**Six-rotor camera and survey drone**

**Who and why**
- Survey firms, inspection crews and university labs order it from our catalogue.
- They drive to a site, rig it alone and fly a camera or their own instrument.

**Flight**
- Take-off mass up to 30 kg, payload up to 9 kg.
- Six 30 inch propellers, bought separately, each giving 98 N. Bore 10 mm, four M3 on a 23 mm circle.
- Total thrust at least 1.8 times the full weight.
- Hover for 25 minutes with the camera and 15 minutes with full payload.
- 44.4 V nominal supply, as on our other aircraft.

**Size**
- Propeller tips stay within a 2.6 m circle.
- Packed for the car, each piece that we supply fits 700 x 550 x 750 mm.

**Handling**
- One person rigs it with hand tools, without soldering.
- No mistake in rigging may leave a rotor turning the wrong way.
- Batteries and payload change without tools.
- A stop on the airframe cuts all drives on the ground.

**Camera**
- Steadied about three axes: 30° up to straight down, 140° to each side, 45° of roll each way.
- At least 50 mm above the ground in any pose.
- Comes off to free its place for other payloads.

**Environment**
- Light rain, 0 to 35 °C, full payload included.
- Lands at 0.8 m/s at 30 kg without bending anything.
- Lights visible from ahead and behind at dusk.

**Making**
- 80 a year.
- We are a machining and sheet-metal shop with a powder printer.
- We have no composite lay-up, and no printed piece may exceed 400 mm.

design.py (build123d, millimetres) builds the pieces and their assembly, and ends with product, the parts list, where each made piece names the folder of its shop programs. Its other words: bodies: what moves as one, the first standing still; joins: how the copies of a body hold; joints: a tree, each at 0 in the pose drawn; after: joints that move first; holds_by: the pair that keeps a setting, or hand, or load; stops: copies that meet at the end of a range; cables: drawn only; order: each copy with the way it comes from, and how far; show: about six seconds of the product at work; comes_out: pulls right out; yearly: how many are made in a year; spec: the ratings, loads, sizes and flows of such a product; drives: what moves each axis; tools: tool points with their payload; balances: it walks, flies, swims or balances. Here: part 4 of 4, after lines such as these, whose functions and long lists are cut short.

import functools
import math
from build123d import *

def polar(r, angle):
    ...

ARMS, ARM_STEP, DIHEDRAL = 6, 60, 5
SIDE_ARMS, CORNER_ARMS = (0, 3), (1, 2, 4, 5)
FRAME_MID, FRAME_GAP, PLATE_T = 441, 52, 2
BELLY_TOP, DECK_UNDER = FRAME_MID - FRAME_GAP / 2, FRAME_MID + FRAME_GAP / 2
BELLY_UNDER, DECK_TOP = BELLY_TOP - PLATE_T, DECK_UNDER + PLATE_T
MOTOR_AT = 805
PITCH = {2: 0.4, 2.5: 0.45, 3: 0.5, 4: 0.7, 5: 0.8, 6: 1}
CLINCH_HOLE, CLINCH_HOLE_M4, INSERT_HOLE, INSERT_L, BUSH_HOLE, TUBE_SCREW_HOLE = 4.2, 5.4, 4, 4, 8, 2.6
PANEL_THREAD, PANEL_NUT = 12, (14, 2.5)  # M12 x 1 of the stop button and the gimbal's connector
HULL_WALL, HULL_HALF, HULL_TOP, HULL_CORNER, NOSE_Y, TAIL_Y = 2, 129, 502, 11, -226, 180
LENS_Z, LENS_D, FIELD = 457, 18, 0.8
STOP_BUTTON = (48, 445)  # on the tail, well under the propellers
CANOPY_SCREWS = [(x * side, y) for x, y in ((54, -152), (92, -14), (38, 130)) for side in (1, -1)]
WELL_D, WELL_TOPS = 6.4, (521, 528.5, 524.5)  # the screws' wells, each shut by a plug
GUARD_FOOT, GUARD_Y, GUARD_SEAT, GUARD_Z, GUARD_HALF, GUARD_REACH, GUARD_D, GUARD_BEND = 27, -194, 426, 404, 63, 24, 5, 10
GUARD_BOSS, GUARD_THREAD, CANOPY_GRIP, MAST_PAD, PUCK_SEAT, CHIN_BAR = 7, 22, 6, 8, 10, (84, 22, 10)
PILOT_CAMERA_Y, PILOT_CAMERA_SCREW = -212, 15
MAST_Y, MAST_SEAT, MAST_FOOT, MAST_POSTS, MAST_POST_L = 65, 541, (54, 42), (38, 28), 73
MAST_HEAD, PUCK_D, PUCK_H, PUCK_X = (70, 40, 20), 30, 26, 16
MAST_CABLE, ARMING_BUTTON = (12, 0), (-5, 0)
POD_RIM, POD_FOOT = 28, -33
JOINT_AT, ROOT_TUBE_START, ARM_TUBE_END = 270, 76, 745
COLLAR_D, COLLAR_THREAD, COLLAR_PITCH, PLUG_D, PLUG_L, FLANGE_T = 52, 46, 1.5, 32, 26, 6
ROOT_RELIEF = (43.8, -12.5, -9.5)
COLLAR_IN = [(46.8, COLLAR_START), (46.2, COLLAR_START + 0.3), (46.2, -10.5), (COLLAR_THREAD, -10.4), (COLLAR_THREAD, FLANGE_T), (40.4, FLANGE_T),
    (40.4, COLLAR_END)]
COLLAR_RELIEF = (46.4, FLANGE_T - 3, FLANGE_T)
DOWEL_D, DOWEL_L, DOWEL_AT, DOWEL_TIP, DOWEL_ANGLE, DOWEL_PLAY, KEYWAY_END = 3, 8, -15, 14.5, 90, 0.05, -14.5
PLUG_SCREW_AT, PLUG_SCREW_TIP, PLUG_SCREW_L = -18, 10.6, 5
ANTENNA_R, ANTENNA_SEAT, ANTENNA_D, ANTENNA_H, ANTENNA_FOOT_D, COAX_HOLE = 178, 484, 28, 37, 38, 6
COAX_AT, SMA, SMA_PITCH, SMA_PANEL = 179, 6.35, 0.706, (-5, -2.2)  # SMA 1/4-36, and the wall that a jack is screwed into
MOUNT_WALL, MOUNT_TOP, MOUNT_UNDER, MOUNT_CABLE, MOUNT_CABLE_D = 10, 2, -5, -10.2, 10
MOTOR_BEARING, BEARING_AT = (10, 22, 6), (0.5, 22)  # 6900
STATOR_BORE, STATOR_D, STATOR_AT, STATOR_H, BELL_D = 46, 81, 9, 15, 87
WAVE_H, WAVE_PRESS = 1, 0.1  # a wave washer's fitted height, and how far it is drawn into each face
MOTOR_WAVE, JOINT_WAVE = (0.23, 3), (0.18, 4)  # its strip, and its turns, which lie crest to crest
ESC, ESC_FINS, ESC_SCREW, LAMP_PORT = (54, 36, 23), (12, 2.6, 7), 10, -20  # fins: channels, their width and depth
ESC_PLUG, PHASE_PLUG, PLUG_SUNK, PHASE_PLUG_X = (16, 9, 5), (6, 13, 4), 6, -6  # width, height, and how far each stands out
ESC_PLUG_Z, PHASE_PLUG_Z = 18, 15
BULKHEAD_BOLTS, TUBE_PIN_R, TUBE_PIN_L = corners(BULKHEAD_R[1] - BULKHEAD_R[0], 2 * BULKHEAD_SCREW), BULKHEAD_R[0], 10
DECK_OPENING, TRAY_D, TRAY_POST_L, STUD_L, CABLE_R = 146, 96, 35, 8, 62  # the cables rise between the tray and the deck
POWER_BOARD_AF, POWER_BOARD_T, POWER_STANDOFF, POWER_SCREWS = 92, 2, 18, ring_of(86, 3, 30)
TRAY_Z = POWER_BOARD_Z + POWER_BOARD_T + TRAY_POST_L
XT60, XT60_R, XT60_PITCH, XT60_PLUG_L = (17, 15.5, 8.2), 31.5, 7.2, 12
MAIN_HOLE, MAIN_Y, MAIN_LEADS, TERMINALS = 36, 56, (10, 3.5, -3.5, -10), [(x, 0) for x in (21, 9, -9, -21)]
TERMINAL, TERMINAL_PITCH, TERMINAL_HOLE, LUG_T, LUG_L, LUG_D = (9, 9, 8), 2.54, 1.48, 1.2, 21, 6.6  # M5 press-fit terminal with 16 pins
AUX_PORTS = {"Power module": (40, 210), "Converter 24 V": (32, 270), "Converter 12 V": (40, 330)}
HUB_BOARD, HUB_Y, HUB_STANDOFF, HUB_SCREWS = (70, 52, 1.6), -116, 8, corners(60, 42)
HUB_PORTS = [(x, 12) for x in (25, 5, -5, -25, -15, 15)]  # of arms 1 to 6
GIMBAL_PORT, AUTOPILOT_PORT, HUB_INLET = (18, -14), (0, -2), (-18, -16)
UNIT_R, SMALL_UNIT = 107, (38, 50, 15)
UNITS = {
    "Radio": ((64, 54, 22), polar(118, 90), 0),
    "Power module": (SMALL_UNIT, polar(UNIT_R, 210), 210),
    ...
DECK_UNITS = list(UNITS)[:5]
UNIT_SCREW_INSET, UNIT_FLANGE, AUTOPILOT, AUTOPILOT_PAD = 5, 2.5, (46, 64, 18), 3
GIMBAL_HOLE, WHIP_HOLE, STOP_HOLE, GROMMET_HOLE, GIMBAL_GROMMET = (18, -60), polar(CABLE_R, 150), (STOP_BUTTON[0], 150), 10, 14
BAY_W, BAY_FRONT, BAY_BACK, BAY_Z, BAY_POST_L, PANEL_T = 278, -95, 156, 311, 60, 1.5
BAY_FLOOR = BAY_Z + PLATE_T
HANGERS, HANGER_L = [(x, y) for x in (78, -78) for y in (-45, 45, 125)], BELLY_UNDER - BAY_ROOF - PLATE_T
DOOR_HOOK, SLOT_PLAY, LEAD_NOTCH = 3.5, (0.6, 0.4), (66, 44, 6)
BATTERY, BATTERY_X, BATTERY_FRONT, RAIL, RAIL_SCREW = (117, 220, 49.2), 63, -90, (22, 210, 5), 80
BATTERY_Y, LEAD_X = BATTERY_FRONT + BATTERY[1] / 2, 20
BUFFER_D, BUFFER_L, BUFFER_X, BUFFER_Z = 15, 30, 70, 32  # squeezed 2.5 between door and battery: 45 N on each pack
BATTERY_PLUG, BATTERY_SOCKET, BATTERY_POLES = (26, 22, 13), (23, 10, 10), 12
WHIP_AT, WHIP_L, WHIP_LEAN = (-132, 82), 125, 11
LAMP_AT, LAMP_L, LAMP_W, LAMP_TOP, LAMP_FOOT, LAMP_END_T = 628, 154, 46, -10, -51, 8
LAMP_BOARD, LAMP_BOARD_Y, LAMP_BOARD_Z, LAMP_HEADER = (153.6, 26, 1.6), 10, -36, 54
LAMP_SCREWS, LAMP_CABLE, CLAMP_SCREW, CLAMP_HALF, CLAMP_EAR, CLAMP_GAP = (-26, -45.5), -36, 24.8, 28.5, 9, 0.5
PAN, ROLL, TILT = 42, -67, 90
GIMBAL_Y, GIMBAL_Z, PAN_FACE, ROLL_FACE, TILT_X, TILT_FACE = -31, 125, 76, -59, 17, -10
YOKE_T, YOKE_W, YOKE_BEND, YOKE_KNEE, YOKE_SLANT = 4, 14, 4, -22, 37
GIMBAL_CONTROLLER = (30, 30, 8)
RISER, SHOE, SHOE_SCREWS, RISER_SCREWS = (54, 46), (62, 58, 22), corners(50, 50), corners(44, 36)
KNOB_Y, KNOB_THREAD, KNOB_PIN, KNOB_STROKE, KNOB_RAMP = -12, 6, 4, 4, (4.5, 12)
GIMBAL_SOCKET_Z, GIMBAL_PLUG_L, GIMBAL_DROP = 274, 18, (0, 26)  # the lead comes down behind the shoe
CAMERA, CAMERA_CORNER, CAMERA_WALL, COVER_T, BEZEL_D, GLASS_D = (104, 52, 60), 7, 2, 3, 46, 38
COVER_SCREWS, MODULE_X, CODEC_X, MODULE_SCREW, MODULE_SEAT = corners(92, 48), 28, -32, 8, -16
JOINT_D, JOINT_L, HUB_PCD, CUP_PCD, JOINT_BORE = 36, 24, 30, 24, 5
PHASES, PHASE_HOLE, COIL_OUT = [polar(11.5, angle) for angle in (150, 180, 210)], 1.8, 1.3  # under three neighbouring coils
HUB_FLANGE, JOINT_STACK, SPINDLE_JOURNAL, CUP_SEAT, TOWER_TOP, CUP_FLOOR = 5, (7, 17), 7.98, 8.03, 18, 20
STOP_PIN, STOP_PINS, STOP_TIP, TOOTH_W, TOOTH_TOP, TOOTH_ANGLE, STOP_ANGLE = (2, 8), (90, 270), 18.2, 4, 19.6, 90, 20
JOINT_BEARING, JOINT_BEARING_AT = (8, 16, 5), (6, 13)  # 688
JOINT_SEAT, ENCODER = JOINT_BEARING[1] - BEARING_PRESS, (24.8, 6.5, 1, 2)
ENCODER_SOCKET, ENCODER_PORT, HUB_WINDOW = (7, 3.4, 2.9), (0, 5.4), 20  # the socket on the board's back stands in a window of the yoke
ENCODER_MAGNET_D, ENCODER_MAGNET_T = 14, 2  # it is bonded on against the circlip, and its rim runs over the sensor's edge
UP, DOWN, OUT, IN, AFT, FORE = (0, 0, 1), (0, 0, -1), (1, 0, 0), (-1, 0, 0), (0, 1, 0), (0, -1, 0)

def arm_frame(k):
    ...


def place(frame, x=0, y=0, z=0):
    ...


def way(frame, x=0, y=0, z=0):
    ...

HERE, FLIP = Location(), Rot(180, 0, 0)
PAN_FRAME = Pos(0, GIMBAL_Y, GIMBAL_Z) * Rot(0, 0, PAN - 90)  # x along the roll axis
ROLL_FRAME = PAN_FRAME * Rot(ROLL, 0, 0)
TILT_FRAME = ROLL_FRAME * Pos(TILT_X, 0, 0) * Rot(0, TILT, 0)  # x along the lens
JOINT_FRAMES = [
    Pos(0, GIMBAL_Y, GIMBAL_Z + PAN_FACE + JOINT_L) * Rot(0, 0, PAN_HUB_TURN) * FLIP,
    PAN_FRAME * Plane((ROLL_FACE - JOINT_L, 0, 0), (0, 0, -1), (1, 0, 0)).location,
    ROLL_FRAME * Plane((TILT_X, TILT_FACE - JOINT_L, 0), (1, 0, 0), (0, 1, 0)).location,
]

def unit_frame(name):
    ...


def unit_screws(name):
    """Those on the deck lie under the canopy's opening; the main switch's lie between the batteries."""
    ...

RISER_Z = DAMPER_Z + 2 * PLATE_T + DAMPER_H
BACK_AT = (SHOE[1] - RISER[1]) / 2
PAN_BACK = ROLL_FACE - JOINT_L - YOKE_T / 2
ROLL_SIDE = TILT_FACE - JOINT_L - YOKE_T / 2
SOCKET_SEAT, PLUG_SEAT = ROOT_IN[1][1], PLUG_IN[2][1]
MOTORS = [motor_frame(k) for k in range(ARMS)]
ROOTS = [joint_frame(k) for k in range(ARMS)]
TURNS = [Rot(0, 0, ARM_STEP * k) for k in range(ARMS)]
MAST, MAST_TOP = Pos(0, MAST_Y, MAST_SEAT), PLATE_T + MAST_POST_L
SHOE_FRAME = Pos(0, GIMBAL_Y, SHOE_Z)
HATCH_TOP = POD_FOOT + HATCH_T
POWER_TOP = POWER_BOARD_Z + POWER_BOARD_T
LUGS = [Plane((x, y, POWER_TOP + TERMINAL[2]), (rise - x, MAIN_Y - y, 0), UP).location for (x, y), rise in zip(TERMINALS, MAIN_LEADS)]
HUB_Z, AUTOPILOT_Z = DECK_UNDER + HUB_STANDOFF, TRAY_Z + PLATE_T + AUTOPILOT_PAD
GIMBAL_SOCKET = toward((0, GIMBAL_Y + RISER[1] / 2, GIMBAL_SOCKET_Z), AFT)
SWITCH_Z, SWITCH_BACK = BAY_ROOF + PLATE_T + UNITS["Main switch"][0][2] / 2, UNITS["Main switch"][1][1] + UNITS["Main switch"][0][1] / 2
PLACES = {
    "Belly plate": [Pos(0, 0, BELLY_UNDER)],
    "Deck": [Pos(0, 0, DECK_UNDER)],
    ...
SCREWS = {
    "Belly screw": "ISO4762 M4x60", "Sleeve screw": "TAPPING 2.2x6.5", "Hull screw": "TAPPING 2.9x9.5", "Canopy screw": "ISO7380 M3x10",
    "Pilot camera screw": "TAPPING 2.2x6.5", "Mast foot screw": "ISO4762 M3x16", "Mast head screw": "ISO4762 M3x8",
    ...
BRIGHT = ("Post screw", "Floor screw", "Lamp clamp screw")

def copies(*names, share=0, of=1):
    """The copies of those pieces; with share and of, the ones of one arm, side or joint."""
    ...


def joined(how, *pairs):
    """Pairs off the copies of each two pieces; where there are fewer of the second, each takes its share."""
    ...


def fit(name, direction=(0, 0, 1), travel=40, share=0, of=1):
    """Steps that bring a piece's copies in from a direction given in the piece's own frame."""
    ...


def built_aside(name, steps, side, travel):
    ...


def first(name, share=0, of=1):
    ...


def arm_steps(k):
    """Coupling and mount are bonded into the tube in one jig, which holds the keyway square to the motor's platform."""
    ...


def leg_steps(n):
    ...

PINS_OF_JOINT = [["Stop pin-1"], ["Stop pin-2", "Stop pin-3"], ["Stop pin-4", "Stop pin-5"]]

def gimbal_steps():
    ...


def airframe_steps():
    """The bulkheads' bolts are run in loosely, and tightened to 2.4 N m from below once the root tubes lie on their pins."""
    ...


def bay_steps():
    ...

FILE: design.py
def avionics_steps():
    """All of these go into the finished airframe, and come out the same way."""
    computer = first("Computer hatch") + fit("Mission computer") + fit("Computer screw", of=2)
    steps = built_aside("computer", computer, DOWN, 40) + fit("Computer screw", share=1, of=2)
    board = first("Power board") + fit("Outlet fuse") + fit("Main terminal") + fit("Power socket") + fit("Power plug", OUT, 15)
    steps += built_aside("power board", board, UP, 90)
    steps += fit("Tray post", UP, 80) + fit("Cable lug", UP, 80) + fit("Terminal screw", UP, 80)
    for name in DECK_UNITS:
        steps += [{"put": copies(name), "path": [[0, 0, 4], list(Vector(*UNITS[name][1]) * -0.5), [0, 0, 50]]}]
    steps += built_aside("tray", first("Autopilot tray") + fit("Autopilot pad") + fit("Autopilot"), UP, 50) + fit("Tray screw")
    return steps + fit("Deck unit screw", UP, 50) + fit("Hub board") + fit("Hub board screw")


def closing_steps():
    mast = first("Mast foot") + fit("Mast bush") + fit("Arming button") + fit("Arming button nut")
    canopy = first("Canopy") + built_aside("mast foot", mast, UP, 40) + fit("Mast post") + fit("Mast foot screw")
    canopy += fit("Mast head") + fit("Mast head screw") + fit("GNSS compass")
    steps = built_aside("canopy", canopy, UP, 60) + fit("Canopy screw", UP, 50) + fit("Well plug")
    steps += fit("Battery", AFT, 280) + fit("Battery plug", AFT, 90)
    door = [{"group": "door", "steps": first("Bay door") + fit("Battery buffer") + fit("Buffer screw")},
        {"put": ["@door"], "path": [[0, 0, -DOOR_HOOK - 0.5], [0, 60, 0]]}]
    return steps + door + fit("Door screw")


def cable(d, finish, *points):
    """A cable through (body, point) corners, each rounded to a little over three diameters."""
    radius, spots = 3.1 * d, [Vector(at) for _, at in points]
    ways = [(b - a).normalized() for a, b in zip(spots, spots[1:])]
    through = [[points[0][0], spots[0], ways[0]]]
    for (body, _), at, a, b in zip(points[1:], spots[1:], ways, ways[1:]):
        reach = radius * math.tan(math.radians(a.get_angle(b)) / 2)
        through += [[body, at - a * reach, a], [body, at + b * reach, b]] if reach > 0.01 else [[body, at, a]]
    return {"d": d, "finish": finish, "through": through + [[points[-1][0], spots[-1], ways[-1]]]}


def on(body, frame, *points):
    return [(body, place(frame, *at)) for at in points]


def lead(d, finish, *points):
    return cable(d, finish, *on("frame", HERE, *points))


RED, BLACK, GREY = "red rubber", "black rubber", "grey rubber"
HUB_TOP, AUTOPILOT_TOP = HUB_Z + HUB_BOARD[2], AUTOPILOT_Z + AUTOPILOT[2]
ARM_SLACK = [(45 * n, 11 * (-1) ** n) for n in range(1, 9)]  # the leads snake in the tube, so that the hatch can be lowered to its plugs


def arm_cables(k):
    body, root, motor, turn = f"arm {k + 1}", ROOTS[k], MOTORS[k], TURNS[k]
    wall, plug = ARM_TUBE_END - MOTOR_AT, -ESC[0] / 2 - ESC_PLUG[2]

    def along_arm(d, finish, y, z, aside, level, end):
        """From the arm's plug, through the mount's liner at (aside, level), to the controller's plug at the height end."""
        return cable(d, finish, *on(body, root, (PLUG_SEAT, y, z), (30, y, z), *[(30 + x, y + swing, z) for x, swing in ARM_SLACK[:-1]]),
            *on(body, motor, (wall - 70, aside, level / 2), (wall - 20, aside, level), (wall + 15.5, aside, level), (plug - 2.5, aside, end), (plug, aside, end)))

    out, esc_z = [], HATCH_TOP + ESC_PLUG_Z
    for side, finish in ((1, RED), (-1, BLACK)):
        y = side * XT60_PITCH / 2
        out += [cable(4, finish, *on("frame", POWER_PORTS[k], (XT60[0] + XT60_PLUG_L, y, XT60[2] / 2)), *on("frame", root, (SOCKET_SEAT, y, 0)))]
        out += [along_arm(4, finish, y, 0, 2.05 * side, MOUNT_CABLE - 0.9, esc_z)]
    x, y = HUB_PORTS[k]
    high = HULL_TOP - 4 + 3 * (k % 3)
    out += [cable(3, GREY, *on("frame", HERE, (x, y + HUB_Y, HUB_TOP), (x, y + HUB_Y, high)),
        *on("frame", turn, (CABLE_R, 0, high), (CABLE_R, 0, FRAME_MID + 6)), *on("frame", root, (-150, 0, 7), (SOCKET_SEAT, 0, 7)))]
    out += [along_arm(3, GREY, 0, 7, 0, MOUNT_CABLE + 2.4, esc_z + 3)]
    for n, finish in zip((1, 0, -1), (RED, "yellow rubber", BLACK)):  # the phases go round the controller, for slack
        z, rise = HATCH_TOP + PHASE_PLUG_Z + 4 * n, (PHASE_PLUG_X + 5 * n, 34)
        way_round = [(PHASE_PLUG_X, -ESC[1] / 2 - PHASE_PLUG[2]), (PHASE_PLUG_X, -35), (22, -35), (42, 0), (22, 34), rise]
        out += [cable(4, finish, *on(body, motor, *[(*at, z) for at in way_round], (*rise, STATOR_AT - 3)))]
    if k in SIDE_ARMS:
        middle, header = LAMP_AT - MOTOR_AT, LAMP_HEADER + 4
        link = [(middle - x, side * (LAMP_BOARD_Y - 3), LAMP_CABLE) for x, side in ((header, 1), (header + 12, 1), (header + 12, -1), (header, -1))]
        out += [cable(2, RED, *on(body, motor, *link))]
        out += [cable(3, BLACK, *on(body, motor, (middle + header, 3 - LAMP_BOARD_Y, LAMP_CABLE), (middle + header + 3, 3 - LAMP_BOARD_Y, LAMP_CABLE),
            (middle + LAMP_L / 2 - 3, 0, LAMP_CABLE), (middle + LAMP_L / 2 + 16, 0, LAMP_CABLE), (middle + LAMP_L / 2 + 45, 0, POD_FOOT - 10),
            (LAMP_PORT, 0, POD_FOOT - 10), (LAMP_PORT, 0, HATCH_TOP)))]
        out += [cable(1.8, BLACK, *on("frame", turn, (ANTENNA_R, 0, ANTENNA_SEAT + SMA_PANEL[0] - 4), (ANTENNA_R, 0, 458.5)),
            *on("frame", arm_frame(k), (CABLE_R + 5, 4, 13)), *on("frame", turn, (CABLE_R + 4, 6, 492)),
            *on("frame", unit_frame("RTK receiver"), (-32, 12 - 8 * k, 23), (-32, 12 - 8 * k, 7), (-SMALL_UNIT[0] / 2, 12 - 8 * k, 7)))]
    return out


def gimbal_cables():
    """Four unbroken leads leave the controller, for pan, roll, tilt and camera. The last three lie loose from there down through the pan spindle,
    70 long, and are threaded before their contacts go into the plugs."""
    pan, roll, tilt = JOINT_FRAMES
    past, socket = JOINT_L + YOKE_T + 8, (*ENCODER_PORT, ENCODER[2] - ENCODER_SOCKET[2])
    top = GIMBAL_Z + PAN_FACE + JOINT_L - RISER_Z

    def down_pan_yoke(x, y, aside, end):
        start = tuple(place(pan.inverse() * PAN_FRAME, x, y, 0))[:2]
        return [*on("gimbal", pan, (*start, top), (*start, 0)), *on("pan", PAN_FRAME, (x, y, PAN_FACE - YOKE_T - 7), (YOKE_KNEE, 10 + aside, PAN_FACE - 11),
            (PAN_BACK - 9, 12 + aside, 30), (PAN_BACK - 9, end, 0))]

    def along_roll_yoke(y, end):
        return [*on("pan", roll, (0, y, 0)), *on("roll", ROLL_FRAME, (ROLL_FACE - JOINT_L + past - 2, 0, y), (ROLL_FACE + 10, ROLL_SIDE + 12, y - 11),
            (ROLL_FACE + 22, ROLL_SIDE - 9, y - 11), (TILT_X, ROLL_SIDE - 9, end))]

    leads = [on("gimbal", pan, (*ENCODER_PORT, top), socket),
        down_pan_yoke(-1.1, 0, 2.85, ENCODER_PORT[1]) + on("pan", roll, socket),
        down_pan_yoke(0.55, -0.95, -0.95, -0.95) + along_roll_yoke(-0.95, -ENCODER_PORT[1]) + on("roll", tilt, socket),
        down_pan_yoke(0.55, 0.95, 0.95, 0.95) + along_roll_yoke(0.95, 0) + on("roll", tilt, (0, 0, 0)) + on("tilt", TILT_FRAME, (0, 2, 0), (CODEC_X + 7, 2, 0))]
    out = [cable(1.8, BLACK, *points) for points in leads]
    inlet = place(GIMBAL_SOCKET, 0, 0, -8).Y
    out += [cable(1.8, finish, *on("gimbal", HERE, (x, inlet, GIMBAL_SOCKET_Z), (x, GIMBAL_Y, GIMBAL_SOCKET_Z), (x, GIMBAL_Y, RISER_Z + GIMBAL_CONTROLLER[2])))
        for x, finish in ((3, RED), (0, GREY), (-3, BLACK))]
    out += [cable(1.8, GREY, *on("tilt", TILT_FRAME, (CODEC_X + 7, 9, 0), (MODULE_X - 6, 9, 0)))]
    return out + [cable(0.8, RED, *on(body, frame, (x, y, ENCODER[3]), (x, y, JOINT_STACK[0] - COIL_OUT)))
        for body, frame in zip(("gimbal", "pan", "roll"), JOINT_FRAMES) for x, y in PHASES]


def body_cables():
    out, battery_back, battery_z = [], BATTERY_FRONT + BATTERY[1], BAY_FLOOR + 22
    for side in (1, -1):
        for pole, d, finish in ((1, 6, RED), (0, 2, GREY), (-1, 6, BLACK)):
            x = side * LEAD_X + pole * BATTERY_POLES / 2
            out += [lead(d, finish, (x, battery_back, battery_z), (x, battery_back + 20, battery_z), (x, battery_back + 20, SWITCH_Z),
                (x, SWITCH_BACK + BATTERY_PLUG[1], SWITCH_Z))]
    front = SWITCH_BACK - UNITS["Main switch"][0][1]
    for x, lug in zip(MAIN_LEADS, LUGS):
        barrel = place(lug, LUG_L, 0, LUG_D / 2 + 0.2)
        out += [lead(5, RED if x > 0 else BLACK, (x, front, SWITCH_Z), (x, MAIN_Y, SWITCH_Z), (x, MAIN_Y, barrel.Z), barrel)]
    # the three converters hang on the power board's fused outlets
    for name, port in AUX_PORTS.items():
        (x, y), (a, b), inlet = polar(*port), polar(CABLE_R, UNITS[name][2]), place(unit_frame(name), -SMALL_UNIT[0] / 2, 0, 8)
        out += [lead(3, RED, (x, y, POWER_TOP), (x, y, POWER_TOP + 20), (a, b, POWER_TOP + 20), (a, b, inlet.Z), inlet)]

    def over(d, finish, a, b, high):
        return lead(d, finish, a, (a[0], a[1], high), (b[0], b[1], high), b)

    def on_hub(port, z=HUB_TOP):
        return port[0], HUB_Y + port[1], z

    def top_of(name, x=0, y=0):
        return tuple(place(unit_frame(name), x, y, UNITS[name][0][2]))

    out += [over(2, RED, top_of("Power module", -14, y), (-14, y - 14, AUTOPILOT_TOP), 500) for y in (4, -4)]
    out += [over(2.5, RED, top_of("Converter 24 V", -14), on_hub(HUB_INLET), 495), over(2.5, RED, top_of("Converter 12 V", -14), top_of("Radio", 24, -20), 502)]
    out += [over(2, GREY, (0, -26, AUTOPILOT_TOP), on_hub(AUTOPILOT_PORT), 508), over(2, GREY, (0, 26, AUTOPILOT_TOP), top_of("Radio", 0, -23), 500),
        over(2, GREY, (-14, 20, AUTOPILOT_TOP), top_of("RTK receiver", -14), 502)]
    computer_back = UNITS["Mission computer"][1][1] + UNITS["Mission computer"][0][1] / 2
    under_tray, finder, computer = TRAY_Z - 9, top_of("Rangefinder", 8), top_of("Mission computer", 0, -10)
    out += [lead(3, BLACK, (-6, 91, DECK_TOP + 10), (-6, CABLE_R, DECK_TOP + 10), (-6, CABLE_R, under_tray), (-29, 12, under_tray), (-29, -12, under_tray),
        (-8, -70, under_tray), (-8, -95, under_tray), (-8, -95, BELLY_TOP + 12), (-8, computer_back, BELLY_TOP + 12))]
    out += [lead(2, GREY, finder, (8, finder[1], 447), (8, -CABLE_R, 447), (8, -CABLE_R, AUTOPILOT_Z + 9), (8, -AUTOPILOT[1] / 2, AUTOPILOT_Z + 9))]
    out += [lead(2, GREY, (0, PILOT_CAMERA_Y + 14, LENS_Z), (0, computer[1], LENS_Z), computer)]

    def to_gimbal(x):
        (a, b), drop, low = GIMBAL_HOLE, GIMBAL_DROP[1], BELLY_UNDER - 20
        return (a + x, b, low), (14 + x, 10 + x, low), (x, drop, low), (x, drop, GIMBAL_SOCKET_Z), (x, GIMBAL_SOCKET.position.Y + 2 + GIMBAL_PLUG_L, GIMBAL_SOCKET_Z)

    # down to the gimbal (supply and CAN, video), the whip and the main switch; up to the mast
    (a, b), low = GIMBAL_HOLE, BELLY_TOP + 10
    out += [lead(3.5, BLACK, on_hub(GIMBAL_PORT), on_hub(GIMBAL_PORT, 510), (a - 1.1, b, 510), *to_gimbal(-1.1))]
    out += [lead(2, GREY, (6, computer_back, low), (6, -78, low), (a + 1.8, b, low), *to_gimbal(1.8))]
    x, y = WHIP_HOLE
    out += [lead(2, BLACK, (-24, 91, DECK_TOP + 14), (-24, 80, DECK_TOP + 14), (x, y, DECK_TOP + 14), (x, y, BELLY_UNDER - 14), (-70, 70, BELLY_UNDER - 20),
        (*WHIP_AT, BELLY_UNDER - 20), (*WHIP_AT, BAY_Z + 9))]
    (x, z), y, inlet = STOP_BUTTON, STOP_HOLE[1], UNITS["Main switch"][1][1]
    out += [lead(2, RED, (x, TAIL_Y - 14, z), (x, y, z), (x, y, SWITCH_Z), (x, inlet, SWITCH_Z), (UNITS["Main switch"][0][0] / 2, inlet, SWITCH_Z))]
    y, z = MAIN_Y + 9.5, AUTOPILOT_Z + 9
    out += [lead(2, GREY, (6, front, SWITCH_Z + 7), (6, y, SWITCH_Z + 7), (6, y, z), (6, AUTOPILOT[1] / 2, z))]

    def slack(x, end):
        """A loop under the canopy, which can be lifted 80 to reach the plug."""
        return (x, MAST_Y, 519), (x, -35, 519), (end, -35, 507), (end, 20, 507), (end, 20, AUTOPILOT_TOP)

    x = ARMING_BUTTON[0]
    out += [lead(1.6, RED, (x, MAST_Y, MAST_SEAT - 12), *slack(x, -20))]
    head, x = MAST_SEAT + MAST_TOP, MAST_CABLE[0]
    out += [lead(3, BLACK, (-PUCK_X, MAST_Y, head + PUCK_SEAT), (-PUCK_X, MAST_Y, head - 9), (2, MAST_Y, head - 11), (x + 3, MAST_Y, head - 42),
        (x, MAST_Y, MAST_SEAT + 8), *slack(x, -6))]
    return out + [lead(1.4, BLACK, (PUCK_X, MAST_Y, head + PUCK_SEAT), (PUCK_X, MAST_Y, head + 4), (4 - PUCK_X, MAST_Y, head + 4),
        (4 - PUCK_X, MAST_Y, head + PUCK_SEAT))]


def made(name, material, finish, **more):
    return {name: {"folder": name.lower().replace(" ", "_"), "material": material, "finish": finish, **more}}


def bought(name, what, finish=None, grams=None, **more):
    return {name: {"bought": what, **({"finish": finish} if finish else {}), **({"grams": grams} if grams else {}), **more}}


def thread(d, start, end, male=False, pitch=None):
    return {"male": male, "d": d, "pitch": pitch or PITCH[d], "from": list(start), "to": list(end)}


def tapped(places, d=3, depth=7):
    return [thread(d, (x, y, 0), (x, y, depth)) for x, y in places]


def spacer(name, d, size, length):
    return bought(name, f"round aluminium spacer {d} x {length:g}, M{size} both ends", DARK, material="aluminium 6061-T6",
        threads=[thread(size, (0, 0, 0), (0, 0, 14)), thread(size, (0, 0, length), (0, 0, length - 14))])


def unit(name, what, finish, grams):
    return bought(name, what, finish, grams, **({} if name in DECK_UNITS else {"threads": tapped(unit_screws(name))}))


AL, SHEET, STEEL = "aluminium 6061-T6", "aluminium 5052-H32", "stainless steel 303"
WHITE, DARK, DARK_PLASTIC = "white paint", "black anodised", "black plastic"
ROTOR_KIT, JOINT_KIT = "frameless outrunner motor kit 8115, 100 rpm/V, 50 V 1500 W", "frameless gimbal motor kit 2810, 24 V, 8 W, 30 W peak"
PLUNGER = f"index plunger M{KNOB_THREAD}, pin {KNOB_PIN}, stroke {KNOB_STROKE}, sprung 4 to 12 N"
GIMBAL_CONNECTOR = "blind-mate panel {}, 2 x 6 A + 6 x 1 A, with floating contacts"
MADE = [
    (("Front hull", "Rear hull", "Canopy", "Side sleeve"), "PA12", WHITE),
    (("Antenna foot", "Mast head", "Lamp housing", "Gimbal riser", "Pan neck", "Camera shell", "Camera cover"), "PA12", "black paint"),
    (("Pod",), "PC", "white plastic"),
    (("Arm tube",), AL, WHITE),
    (("Root tube", "Bulkhead", "Arm coupling", "Motor mount", "Motor base", "Bell", "Bell spacer", "Leg bracket", "Lamp end", "Lamp cap", "Gimbal shoe",
        "Joint hub", "Joint cup"), AL, DARK),
    (("Leg", "Skid"), "aluminium 7075-T6", DARK),
    (("Belly plate", "Deck", "Computer hatch", "Autopilot tray", "Skid tee", "Bay floor", "Bay roof"), AL, DARK),
    (("Pod hatch", "Mast foot", "Shoe back", "Bay front", "Bay side", "Bay door", "Upper damper plate", "Lower damper plate", "Pan yoke",
        "Roll yoke"), SHEET, DARK),
    (("Motor shaft", "Joint spindle"), STEEL, "stainless steel"),
    (("Canopy gasket", "Autopilot pad", "Skid pad"), "foam", "black foam"),
    (("Power board", "Hub board"), "FR4", "green plastic"),
    (("Lamp board",), "FR4", "white plastic"),
    (("Diffuser",), "acrylic", "#c8c8c8 plastic"),  # opal and translucent
    (("Nose window",), "acrylic", "#101014 plastic"),  # smoked and see-through
    (("Battery rail",), "acetal (POM)", DARK_PLASTIC),
]
PIECES = [
    *[made(name, material, finish) for names, material, finish in MADE for name in names],
    made("Root coupling", AL, DARK, threads=[thread(COLLAR_THREAD, (ROOT_RELIEF[2], 0, 0), (0, 0, 0), True, COLLAR_PITCH)]),
    made("Collar", AL, DARK, threads=[thread(COLLAR_THREAD, (COLLAR_IN[3][1], 0, 0), (COLLAR_RELIEF[1], 0, 0), False, COLLAR_PITCH)]),
    made("Nose guard", "alloy steel 42CrMo4", "black paint"),
    *[bought(name, size, "stainless steel" if name in BRIGHT else "blackened steel") for name, size in SCREWS.items()],
    *[bought(name, "ISO10511 M4", "blackened steel") for name in ("Tee nut", "Leg nut")],
    *[bought(name, f"ISO10511 M{GUARD_D}", "blackened steel") for name in ("Guard seat nut", "Guard nut")],
    *[bought(name, f"INSERT M3x{INSERT_L}") for name in ("Canopy insert", "Rail insert")],
    *[bought(f"Motor bearing {ring}", "BEARING 6900") for ring in ("outer", "inner")],
    *[bought(f"Joint bearing {ring}", "BEARING 688") for ring in ("outer", "inner")],
    bought("Door screw", "knurled thumb screw M3x6 with locking patch", DARK, 2, threads=[thread(3, (0, 0, 0), (0, 0, -6), True)]),
    bought("Knob sleeve", PLUNGER, "blackened steel", 3, threads=[thread(KNOB_THREAD, (0, 0, 0), (0, 0, -8), True)]),
    bought("Shoe knob", PLUNGER, "blackened steel", 4),
    bought("Safety nut", "ISO10511 M3", "blackened steel"),
    bought("Safety washer", "washer 3.2 x 12 x 0.8", "blackened steel", material="mild steel S235"),
    bought("Plug screw", f"ISO4026 M3x{PLUG_SCREW_L}", "blackened steel"),
    bought("Clamp nut", "CLINCH M4"),
    bought("Power standoff", f"STANDOFF M3x{POWER_STANDOFF}"),
    bought("Hub standoff", f"STANDOFF M3x{HUB_STANDOFF}"),
    *[bought(name, "CLINCH M3") for name in ("Door nut", "Deck nut", "Belly nut")],
    *[bought(name, f"male-female aluminium spacer M3 x {length:g}", DARK, material=AL,
        threads=[thread(3, (0, 0, 0), (0, 0, -STUD_L), True), thread(3, (0, 0, length), (0, 0, length - 7))])
        for name, length in (("Tray post", TRAY_POST_L), ("Centre hanger", HANGER_L))],
    *[bought(name, f"ISO2338 {d}x{length}") for name, d, length in (("Dowel", DOWEL_D, DOWEL_L), ("Tube pin", DOWEL_D, TUBE_PIN_L), ("Stop pin", *STOP_PIN))],
    *[bought(name, f"crest-to-crest wave washer for a {d} shaft, {turns} turns of {t} strip with 3.5 waves, 2 high when free, {force} N at {WAVE_H}",
        "stainless steel", material="spring steel", flexible=True)
        for name, d, (t, turns), force in (("Motor wave washer", MOTOR_BEARING[0], MOTOR_WAVE, 40), ("Joint wave washer", JOINT_BEARING[0], JOINT_WAVE, 20))],
    bought("Arm seal", "ORING 28x2"),
    bought("Shaft clip", "DIN6799 8"),
    bought("Spindle clip", "circlip DIN 471 8 x 0.8", "blackened steel", material="spring steel", flexible=True),
    bought("Arming button nut", "ISO4035 M8x0.75"),
    *[bought(name, f"panel nut M{PANEL_THREAD} x 1", "nickel", material="brass C360", threads=[thread(PANEL_THREAD, (0, 0, 0), (0, 0, PANEL_NUT[1]), pitch=1)])
        for name in ("Stop button nut", "Socket nut", "Plug nut")],
    *[bought(name, "SMA nut 1/4-36", "brass", material="brass C360", threads=[thread(SMA, (0, 0, 0), (0, 0, 2), pitch=SMA_PITCH)])
        for name in ("Whip nut", "Jack nut")],
    bought("Antenna jack", "SMA bulkhead jack on a coaxial lead with an MMCX plug, 3.5 across", "brass", 4,
        threads=[thread(SMA, (0, 0, SMA_PANEL[0]), (0, 0, 6.5), True, SMA_PITCH)]),
    bought("Gimbal socket", GIMBAL_CONNECTOR.format("socket"), "nickel", 7, threads=[thread(PANEL_THREAD, (0, 0, 0), (0, 0, -8), True, 1)]),
    bought("Gimbal plug", GIMBAL_CONNECTOR.format("plug"), DARK_PLASTIC, 7, threads=[thread(PANEL_THREAD, (0, 0, BACK_AT), (0, 0, BACK_AT + 8), True, 1)]),
    bought("Well plug", f"silicone blanking plug for a {WELL_D} hole", "white rubber", material="silicone"),
    bought("Phase sleeve", "silicone sleeving, 1 mm bore", "white rubber", material="silicone"),
    bought("Mount liner", "silicone glass sleeving, 9 mm bore", "white rubber", material="silicone"),
    bought("Battery buffer", f"rubber buffer {BUFFER_D} x {BUFFER_L} with an M4 insert, 18 N/mm", BLACK, 8, material="rubber",
        threads=tapped([(0, 0)], 4, 5.5)),
    bought("Notch edging", "rubber edge channel for 2 mm sheet", BLACK, material="rubber"),
    spacer("Mast post", 5, 3, MAST_POST_L),
    spacer("Bay post", 8, 3, BAY_POST_L),
    spacer("Hanger", 10, 4, HANGER_L),
    # Grommets and bushes are slit: a lead's plug passes the bare hole, and they close round the lead afterwards. The slit is left out
    *[bought(name, f"slit rubber grommet {d}", BLACK, material="rubber") for name, d in (("Belly grommet", GROMMET_HOLE), ("Bay grommet", GROMMET_HOLE),
        ("Gimbal grommet", GIMBAL_GROMMET), ("Floor grommet", GIMBAL_GROMMET), ("Main grommet", MAIN_HOLE))],
    *[bought(name, f"slit rubber cable bush {d}", BLACK, material="rubber")
        for name, d in (("Coax bush", COAX_HOLE), ("Lamp bush", BUSH_HOLE), ("Mast bush", BUSH_HOLE), ("Yoke bush", HUB_WINDOW))],
    bought("Damper", "hollow silicone gimbal damper ball, 500 g", BLACK, 2, material="silicone"),
    bought("Motor stator", ROTOR_KIT, "copper", 265),
    bought("Motor magnet ring", ROTOR_KIT, "blackened steel", 85),
    bought("Speed controller", "potted FOC speed controller 60 V (100 V surge) 60 A, PWM, with finned base, over-current cut-off and lamp outlet",
        "#30343a plastic", 90, threads=tapped([(ESC_SCREW, 0), (-ESC_SCREW, 0)])),
    bought("Controller plug", "keyed latching plug, 2 x 60 A + 3 x 3 A", "yellow plastic", 4),
    bought("Phase plug", "keyed latching plug, 3 x 60 A", "yellow plastic", 4),
    bought("Main terminal", "press-fit terminal M5, 16 pins, 160 A", "nickel", 5, threads=[thread(5, (0, 0, TERMINAL[2]), (0, 0, 1))]),
    bought("Cable lug", "crimped tubular cable lug M5 for 10 AWG", "nickel", 3),
    bought("Arm socket", "keyed round connector socket 24, 2 x 60 A + 6 x 3 A", DARK_PLASTIC, 16),
    bought("Arm plug", "keyed round connector plug 24, 2 x 60 A + 6 x 3 A", DARK_PLASTIC, 16),
    bought("Power socket", "XT60PW-F socket, 30 A, 60 A peak", "yellow plastic", 4),
    bought("Power plug", "XT60-M plug, 30 A, 60 A peak", "yellow plastic", 4),
    bought("Outlet fuse", "surface-mount fuse 60 A, 75 V DC, opens within 1 s at 300 A", "white plastic", 1),
    bought("Battery plug", "anti-spark plug, 2 x 110 A (250 A peak) + 4 data pins", "yellow plastic", 18),
    bought("Battery", "hard-cased lithium battery pack 6S 22.2 V 30 Ah, 5 C, 10 C peak, with handle, protection board, thermistor and data lead",
        DARK_PLASTIC, 2900),
    bought("Autopilot", "flight controller 5 V 3 W, three IMUs, barometer, eight PWM outputs, two CAN buses", "#4a4f57 plastic", 80),
    unit("Radio", "data and video radio 12 V 10 W, with fan", DARK_PLASTIC, 110),
    unit("Power module", "power module 60 V in (100 V surge), 2 x 5 V 5 A", DARK_PLASTIC, 45),
    unit("Converter 24 V", "DC converter 60 V in (100 V surge), 24 V 6 A", "aluminium", 60),
    unit("Converter 12 V", "DC converter 60 V in (100 V surge), 12 V 5 A", "aluminium", 60),
    unit("RTK receiver", "dual-antenna RTK receiver 5 V 1 W", "#28508c plastic", 40),
    unit("Mission computer", "cased mission computer 12 V 10 W", "aluminium", 130),
    unit("Rangefinder", "laser rangefinder 40 m, 5 V 0.5 W", DARK_PLASTIC, 20),
    unit("Main switch", "solid-state main switch 60 V (100 V surge) 250 A for two packs in series, with fuse, current sensor and CAN, which can also open it until the stop button resets it",
        DARK, 130),
    bought("Pilot camera", "pilot camera module 12 V 1 W", DARK_PLASTIC, 15),
    bought("RTK antenna", "helical GNSS antenna 28 x 37, SMA", DARK_PLASTIC, 20, threads=[thread(SMA, (0, 0, 0), (0, 0, 8), pitch=SMA_PITCH)]),
    bought("GNSS compass", "GNSS and compass module 5 V, CAN", DARK_PLASTIC, 22),
    bought("Stop button", "latching mushroom stop button, sealed, 24 V 1 A", "red plastic", 10, threads=[thread(PANEL_THREAD, (0, 0, 0), (0, 0, -10), True, 1)]),
    bought("Arming button", "push button with boot, 24 V 1 A", BLACK, 6, threads=[thread(8, (0, 0, 0), (0, 0, -10), True, 0.75)]),
    bought("Whip antenna", "whip antenna 1.4 GHz with SMA bulkhead", DARK_PLASTIC, 12, threads=[thread(SMA, (0, 0, 0), (0, 0, 9), True, SMA_PITCH)]),
    bought("Joint stator", JOINT_KIT, "copper", 27),
    bought("Joint magnet ring", JOINT_KIT, "blackened steel", 18.5),
    bought("Joint encoder", "ring board with 14-bit off-axis encoder, 3.3 V, and a socket for it and three phases of 1.5 A", "green plastic", 2),
    bought("Encoder magnet", f"diametral ring magnet {ENCODER_MAGNET_D} x 8 x {ENCODER_MAGNET_T}, N42SH", "nickel", 1.5),
    bought("Gimbal controller", "three-axis gimbal controller 24 V, CAN, with three drivers of 1.5 A and a camera outlet with Ethernet", "green plastic", 10),
    bought("Camera module", "4K camera module with lens, 12 V 2 W", "#15151a plastic", 70, threads=tapped([(0, MODULE_SCREW), (0, -MODULE_SCREW)], 2.5, 6)),
    bought("Camera codec", "video codec with IMU, Ethernet and a 12 V outlet, 24 V 3 W", "green plastic", 45,
        threads=tapped([(0, MODULE_SCREW), (0, -MODULE_SCREW)], 2.5, 6)),
    bought("Camera glass", f"optical window {GLASS_D} x 2", "clear", material="glass"),
]
ARM_PIECES = ("Arm tube", "Arm coupling", "Arm plug", "Arm seal", "Arm screw", "Motor mount", "Pod", "Neck screw", "Pod hatch", "Hatch screw",
    "Plug screw", "Mount liner", "Speed controller", "Controller plug", "Phase plug", "Controller screw", "Motor base", "Motor screw", "Motor stator",
    "Motor bearing outer")
LAMP_PIECES = ("Lamp housing", "Diffuser", "Lamp board", "Lamp end", "Lamp end screw", "Lamp bush", "Lamp cap", "Lamp clamp screw")
ROTOR_PIECES = ("Bell", "Motor magnet ring", "Motor shaft", "Bell spacer", "Motor wave washer", "Shaft clip", "Motor bearing inner")
HUB_PIECES = ("Joint hub", "Joint stator", "Joint encoder", "Phase sleeve", "Joint bearing outer")
CUP_PIECES = ("Joint cup", "Joint magnet ring", "Joint spindle", "Spindle clip", "Joint wave washer", "Encoder magnet", "Joint bearing inner", "Cup screw")
RISER_PIECES = ("Gimbal riser", "Gimbal socket", "Socket nut", "Gimbal controller", "Upper damper plate", "Riser screw", "Damper", "Safety screw",
    "Safety washer", "Safety nut", "Lower damper plate", "Pan neck", "Pan screw")
GIMBAL_AXES = [("pan", "gimbal", PAN_FRAME, UP, (-160 - PAN, 160 - PAN)), ("roll", "pan", ROLL_FRAME, OUT, (-70 - ROLL, 70 - ROLL)),
    ("tilt", "roll", TILT_FRAME, AFT, (-40 - TILT, 100 - TILT))]
END_PINS = [PINS_OF_JOINT[0] * 2, PINS_OF_JOINT[1], PINS_OF_JOINT[2][::-1]]  # the pin that meets the tooth at each end of a range
COLLAR_TURNS = 17.5


def flight(turns, **gimbal):
    """The rotors after so many turns, neighbours in opposite senses, and the gimbal's angles from level."""
    level = {"pan": PAN, "roll": ROLL, "tilt": TILT}
    return {**{f"rotor {k + 1}": 360 * turns * (-1) ** k for k in range(ARMS)}, **{axis: angle - level[axis] for axis, angle in gimbal.items()}}


product = {
    "name": "Industrial hexacopter",
    "yearly": 80,
    "balances": True,  # it flies, once six 30 inch propellers are on their seats: 98 N each, twice the 30 kg it may weigh
    "pieces": {name: piece for entry in PIECES for name, piece in entry.items()},
    "bodies": {
        "frame": ["Belly plate-1"],
        **{f"arm {k + 1}": copies(*ARM_PIECES, share=k, of=ARMS) + (copies(*LAMP_PIECES, share=SIDE_ARMS.index(k), of=2) if k in SIDE_ARMS else [])
            for k in range(ARMS)},
        **{f"collar {k + 1}": copies("Collar", "Lock screw", share=k, of=ARMS) for k in range(ARMS)},
        **{f"rotor {k + 1}": copies(*ROTOR_PIECES, share=k, of=ARMS) for k in range(ARMS)},
        "latch": copies("Shoe knob"),
        "gimbal": copies(*RISER_PIECES) + copies(*HUB_PIECES, of=3),
        "pan": copies(*CUP_PIECES, of=3) + PINS_OF_JOINT[0] + copies("Pan yoke") + copies("Hub screw", "Yoke bush", of=2) + copies(*HUB_PIECES, share=1, of=3),
        "roll": copies(*CUP_PIECES, share=1, of=3) + PINS_OF_JOINT[1] + copies("Roll yoke") + copies("Hub screw", "Yoke bush", share=1, of=2)
        + copies(*HUB_PIECES, share=2, of=3),
        "tilt": copies(*CUP_PIECES, share=2, of=3) + PINS_OF_JOINT[2]
        + copies("Camera shell", "Camera cover", "Cover screw", "Camera module", "Camera codec", "Module screw", "Camera glass"),
    },
    "joins": [
        *joined("glue",  # epoxy or retaining compound
            ("Root coupling", "Root tube"), ("Arm coupling", "Arm tube"), ("Motor mount", "Arm tube"), ("Motor stator", "Motor base"),
            ("Motor bearing outer", "Motor base"), ("Motor magnet ring", "Bell"), ("Front hull", "Rear hull"), ("Antenna foot", "Side sleeve"),
            ("Skid", "Skid tee"), ("Leg", "Skid tee"), ("Joint stator", "Joint hub"),
            ("Joint magnet ring", "Joint cup"), ("Joint bearing inner", "Joint spindle"), ("Encoder magnet", "Joint spindle")),
        *joined("glue",  # silicone sealant, which peels off
            ("Nose window", "Front hull"), ("Camera glass", "Camera shell"), ("Mast foot", "Canopy"), ("Joint encoder", "Joint hub"),
            ("Phase sleeve", "Joint hub"), ("Mount liner", "Motor mount")),
        ["Yoke bush-1", "Pan yoke-1", "glue"], ["Yoke bush-2", "Roll yoke-1", "glue"],
        *joined("glue",  # adhesive tape
            ("Canopy gasket", "Front hull"), ("Canopy gasket", "Rear hull"), ("GNSS compass", "Mast head"), ("Autopilot pad", "Autopilot tray"),
            ("Autopilot", "Autopilot pad"), ("Gimbal controller", "Upper damper plate")),
        *joined("press",
            ("Dowel", "Root coupling"), ("Motor shaft", "Bell"), ("Joint spindle", "Joint cup"), ("Joint bearing outer", "Joint hub"),
            ("Main terminal", "Power board")),
        *[[pin, lower, "press"] for pin, lower in zip(copies("Tube pin"), copies("Bulkhead")[::2])],
        *[[pin, cup, "press"] for cup, pins in zip(copies("Joint cup"), PINS_OF_JOINT) for pin in pins],
        *joined("press",  # self-clinching: the sheet flows into an undercut
            ("Power standoff", "Belly plate"), ("Belly nut", "Belly plate"), ("Hub standoff", "Deck"), ("Deck nut", "Deck"), ("Clamp nut", "Deck"),
            ("Door nut", "Bay floor")),
        *joined("press", ("Rail insert", "Battery rail")),  # knurled inserts are melted in
        *[[insert, "Front hull-1" if y < 0 else "Rear hull-1", "press"] for insert, (_, y) in zip(copies("Canopy insert"), CANOPY_SCREWS)],
        *joined("press",  # held by their sprung contacts
            ("Power plug", "Power socket"), ("Battery plug", "Main switch"), ("Controller plug", "Speed controller"), ("Phase plug", "Speed controller")),
        *joined("press",  # rubber that grips by its stretch or its ribs
            ("Safety screw", "Damper"), ("Skid pad", "Skid"), ("Lamp bush", "Lamp end"), ("Mast bush", "Mast foot"), ("Well plug", "Canopy")),
        *[[bush, f"Root tube-{k + 1}", "press"] for bush, k in zip(copies("Coax bush"), SIDE_ARMS)],

        *joined("snap",
            ("Shaft clip", "Motor shaft"), ("Spindle clip", "Joint spindle"), ("Damper", "Upper damper plate"), ("Damper", "Lower damper plate"),
            ("Main grommet", "Belly plate"), ("Belly grommet", "Belly plate"), ("Bay grommet", "Bay roof"), ("Floor grommet", "Bay floor")),
        *joined("glue", ("Notch edging", "Bay roof")),  # contact adhesive
        ["Gimbal grommet-1", "Belly plate-1", "snap"], ["Gimbal grommet-2", "Bay roof-1", "snap"],
        *[[lower, tube, "clamp"] for lower, tube in zip(copies("Bulkhead")[::2], copies("Root tube"))],  # with the upper half and their four bolts
        *joined("clamp", ("Leg bracket", "Leg")),
        *joined("solder", ("Power socket", "Power board"), ("Outlet fuse", "Power board")),
        *[[copy, f"Arm tube-{SIDE_ARMS[n // 2] + 1}", "clamp"] for name in ("Lamp cap", "Lamp end") for n, copy in enumerate(copies(name))],
    ],
    "joints": [
        *[{"name": f"arm {k + 1}", "type": "slide", "on": "frame", "moves": f"arm {k + 1}", "at": ROOTS[k].position, "axis": way(ROOTS[k], *OUT),
            "range": [0, PLUG_L], "comes_out": True, "after": {f"collar {k + 1}": 360 * COLLAR_TURNS}, "holds_by": [f"Collar-{k + 1}", f"Arm coupling-{k + 1}"]}
            for k in range(ARMS)],
        *[{"name": f"collar {k + 1}", "type": "screw", "on": "frame", "moves": f"collar {k + 1}", "at": ROOTS[k].position, "axis": way(ROOTS[k], *OUT),
            "pitch": COLLAR_PITCH, "range": [0, 360 * COLLAR_TURNS], "comes_out": True} for k in range(ARMS)],
        *[{"name": f"rotor {k + 1}", "type": "hinge", "on": f"arm {k + 1}", "moves": f"rotor {k + 1}", "at": MOTORS[k].position, "axis": way(MOTORS[k], *UP)}
            for k in range(ARMS)],
        {"name": "latch", "type": "slide", "on": "frame", "moves": "latch", "at": PLACES["Shoe knob"][0].position, "axis": OUT, "range": [0, KNOB_STROKE],
            "holds_by": ["Shoe knob-1", "Knob sleeve-1"]},
        {"name": "gimbal", "type": "slide", "on": "frame", "moves": "gimbal", "at": SHOE_FRAME.position, "axis": FORE, "range": [0, SHOE[1]], "comes_out": True,
            "after": {"latch": KNOB_STROKE}, "holds_by": ["Shoe knob-1", "Gimbal riser-1"]},
        *[{"name": name, "type": "hinge", "on": parent, "moves": name, "at": frame.position, "axis": way(frame, *axis), "range": list(limits)}
            for name, parent, frame, axis, limits in GIMBAL_AXES],
    ],
    "stops": [{"joint": axis[0], "at": end, "between": [pin, f"Joint hub-{n + 1}"]} for n, axis in enumerate(GIMBAL_AXES) for end, pin in zip(axis[4], END_PINS[n])],
    "drives": [
        *[{"joint": f"rotor {k + 1}", "by": [f"Motor stator-{k + 1}", f"Motor magnet ring-{k + 1}"], "rated": 1.9, "peak": 3.7, "speed": 20400}
            for k in range(ARMS)],
        *[{"joint": axis[0], "by": [f"Joint stator-{n + 1}", f"Joint magnet ring-{n + 1}"], "rated": 0.1, "peak": 0.2, "speed": 90}
            for n, axis in enumerate(GIMBAL_AXES)],
    ],
    "tools": [{"on": "Gimbal shoe-1", "at": SHOE_FRAME.position, "payload_kg": 9}],  # in place of the gimbal
    # 44.4 V (two 6S packs in series, 50.4 V full), 78 A in loaded hover, 210 A peak: 8 AWG leads to the main switch and its fuse,
    #   then two 10 AWG leads a pole, with lugs, to 160 A terminals on top of the power board.
    #   Six XT60 outlets, 35 A peak and a 60 A fuse each: 12 AWG pairs through the arm connectors to the speed controllers; three more of 12 AWG to each stator.
    #   Three outlets, fused at 5 A: the power module and the two converters.
    # 5 V, 2 x 5 A (power module): autopilot, and from it RTK receiver, mast modules, arming button and rangefinder, each by its own lead.
    # 12 V, 5 A: radio with its fan; one lead takes supply and Ethernet on to the mission computer, which feeds the pilot camera.
    # 24 V, 6 A: hub board. Its 1.5 A fuse feeds the lamps, 0.6 A, by the grey arm leads. Its 5 A fuse feeds the gimbal, 4 A peak, by the black lead
    #   (20 AWG) to the shoe's plug, where the video lead from the mission computer joins it. The gimbal's controller holds the three drivers:
    #   one lead goes to each joint (phases of 28 AWG for 1.3 A peak, and its encoder), one to the codec (24 V, Ethernet), which gives the camera 12 V.
    # Throttle: each arm socket has its own PWM line from the autopilot, so the place sets the motor's number, and the dowel its sense of rotation.
    # CAN 1: the main switch (current, and from the packs' data leads each pack's cell voltages and temperature) and the mast. CAN 2: the gimbal alone.
    # The stop button on the tail opens the main switch, which cuts all drives. The radio's kill channel stops the rotors;
    #   held for a second, it also has the autopilot open the main switch over CAN 1.
    #   The button on the mast's foot only allows arming. There are no brakes.
    # Only the heavy leads and the motors' phases are drawn core by core; every other cable holds all its cores, return included
    "cables": [one for k in range(ARMS) for one in arm_cables(k)] + body_cables() + gimbal_cables(),
    "order": airframe_steps() + leg_steps(0) + leg_steps(1) + bay_steps() + avionics_steps() + gimbal_steps()
    + [step for k in range(ARMS) for step in arm_steps(k)] + closing_steps(),
    "show": [
        {"move": flight(1, pan=0, roll=0, tilt=0), "seconds": 1.5},
        {"move": flight(4, pan=-90, roll=0, tilt=35), "seconds": 1.5, "steady": True},
        {"move": flight(9, pan=90, roll=15, tilt=35), "seconds": 2, "steady": True},
        {"move": flight(12, pan=0, roll=0, tilt=90), "seconds": 1.5, "steady": True},
    ],
    # The bay takes 5.8 kg, 1.33 kWh: some 32 minutes of hover with the gimbal, 20 with the full load.
    "spec": {"grams": 21000, "size": [1710, 1495, 652], "volts": 44.4},
}
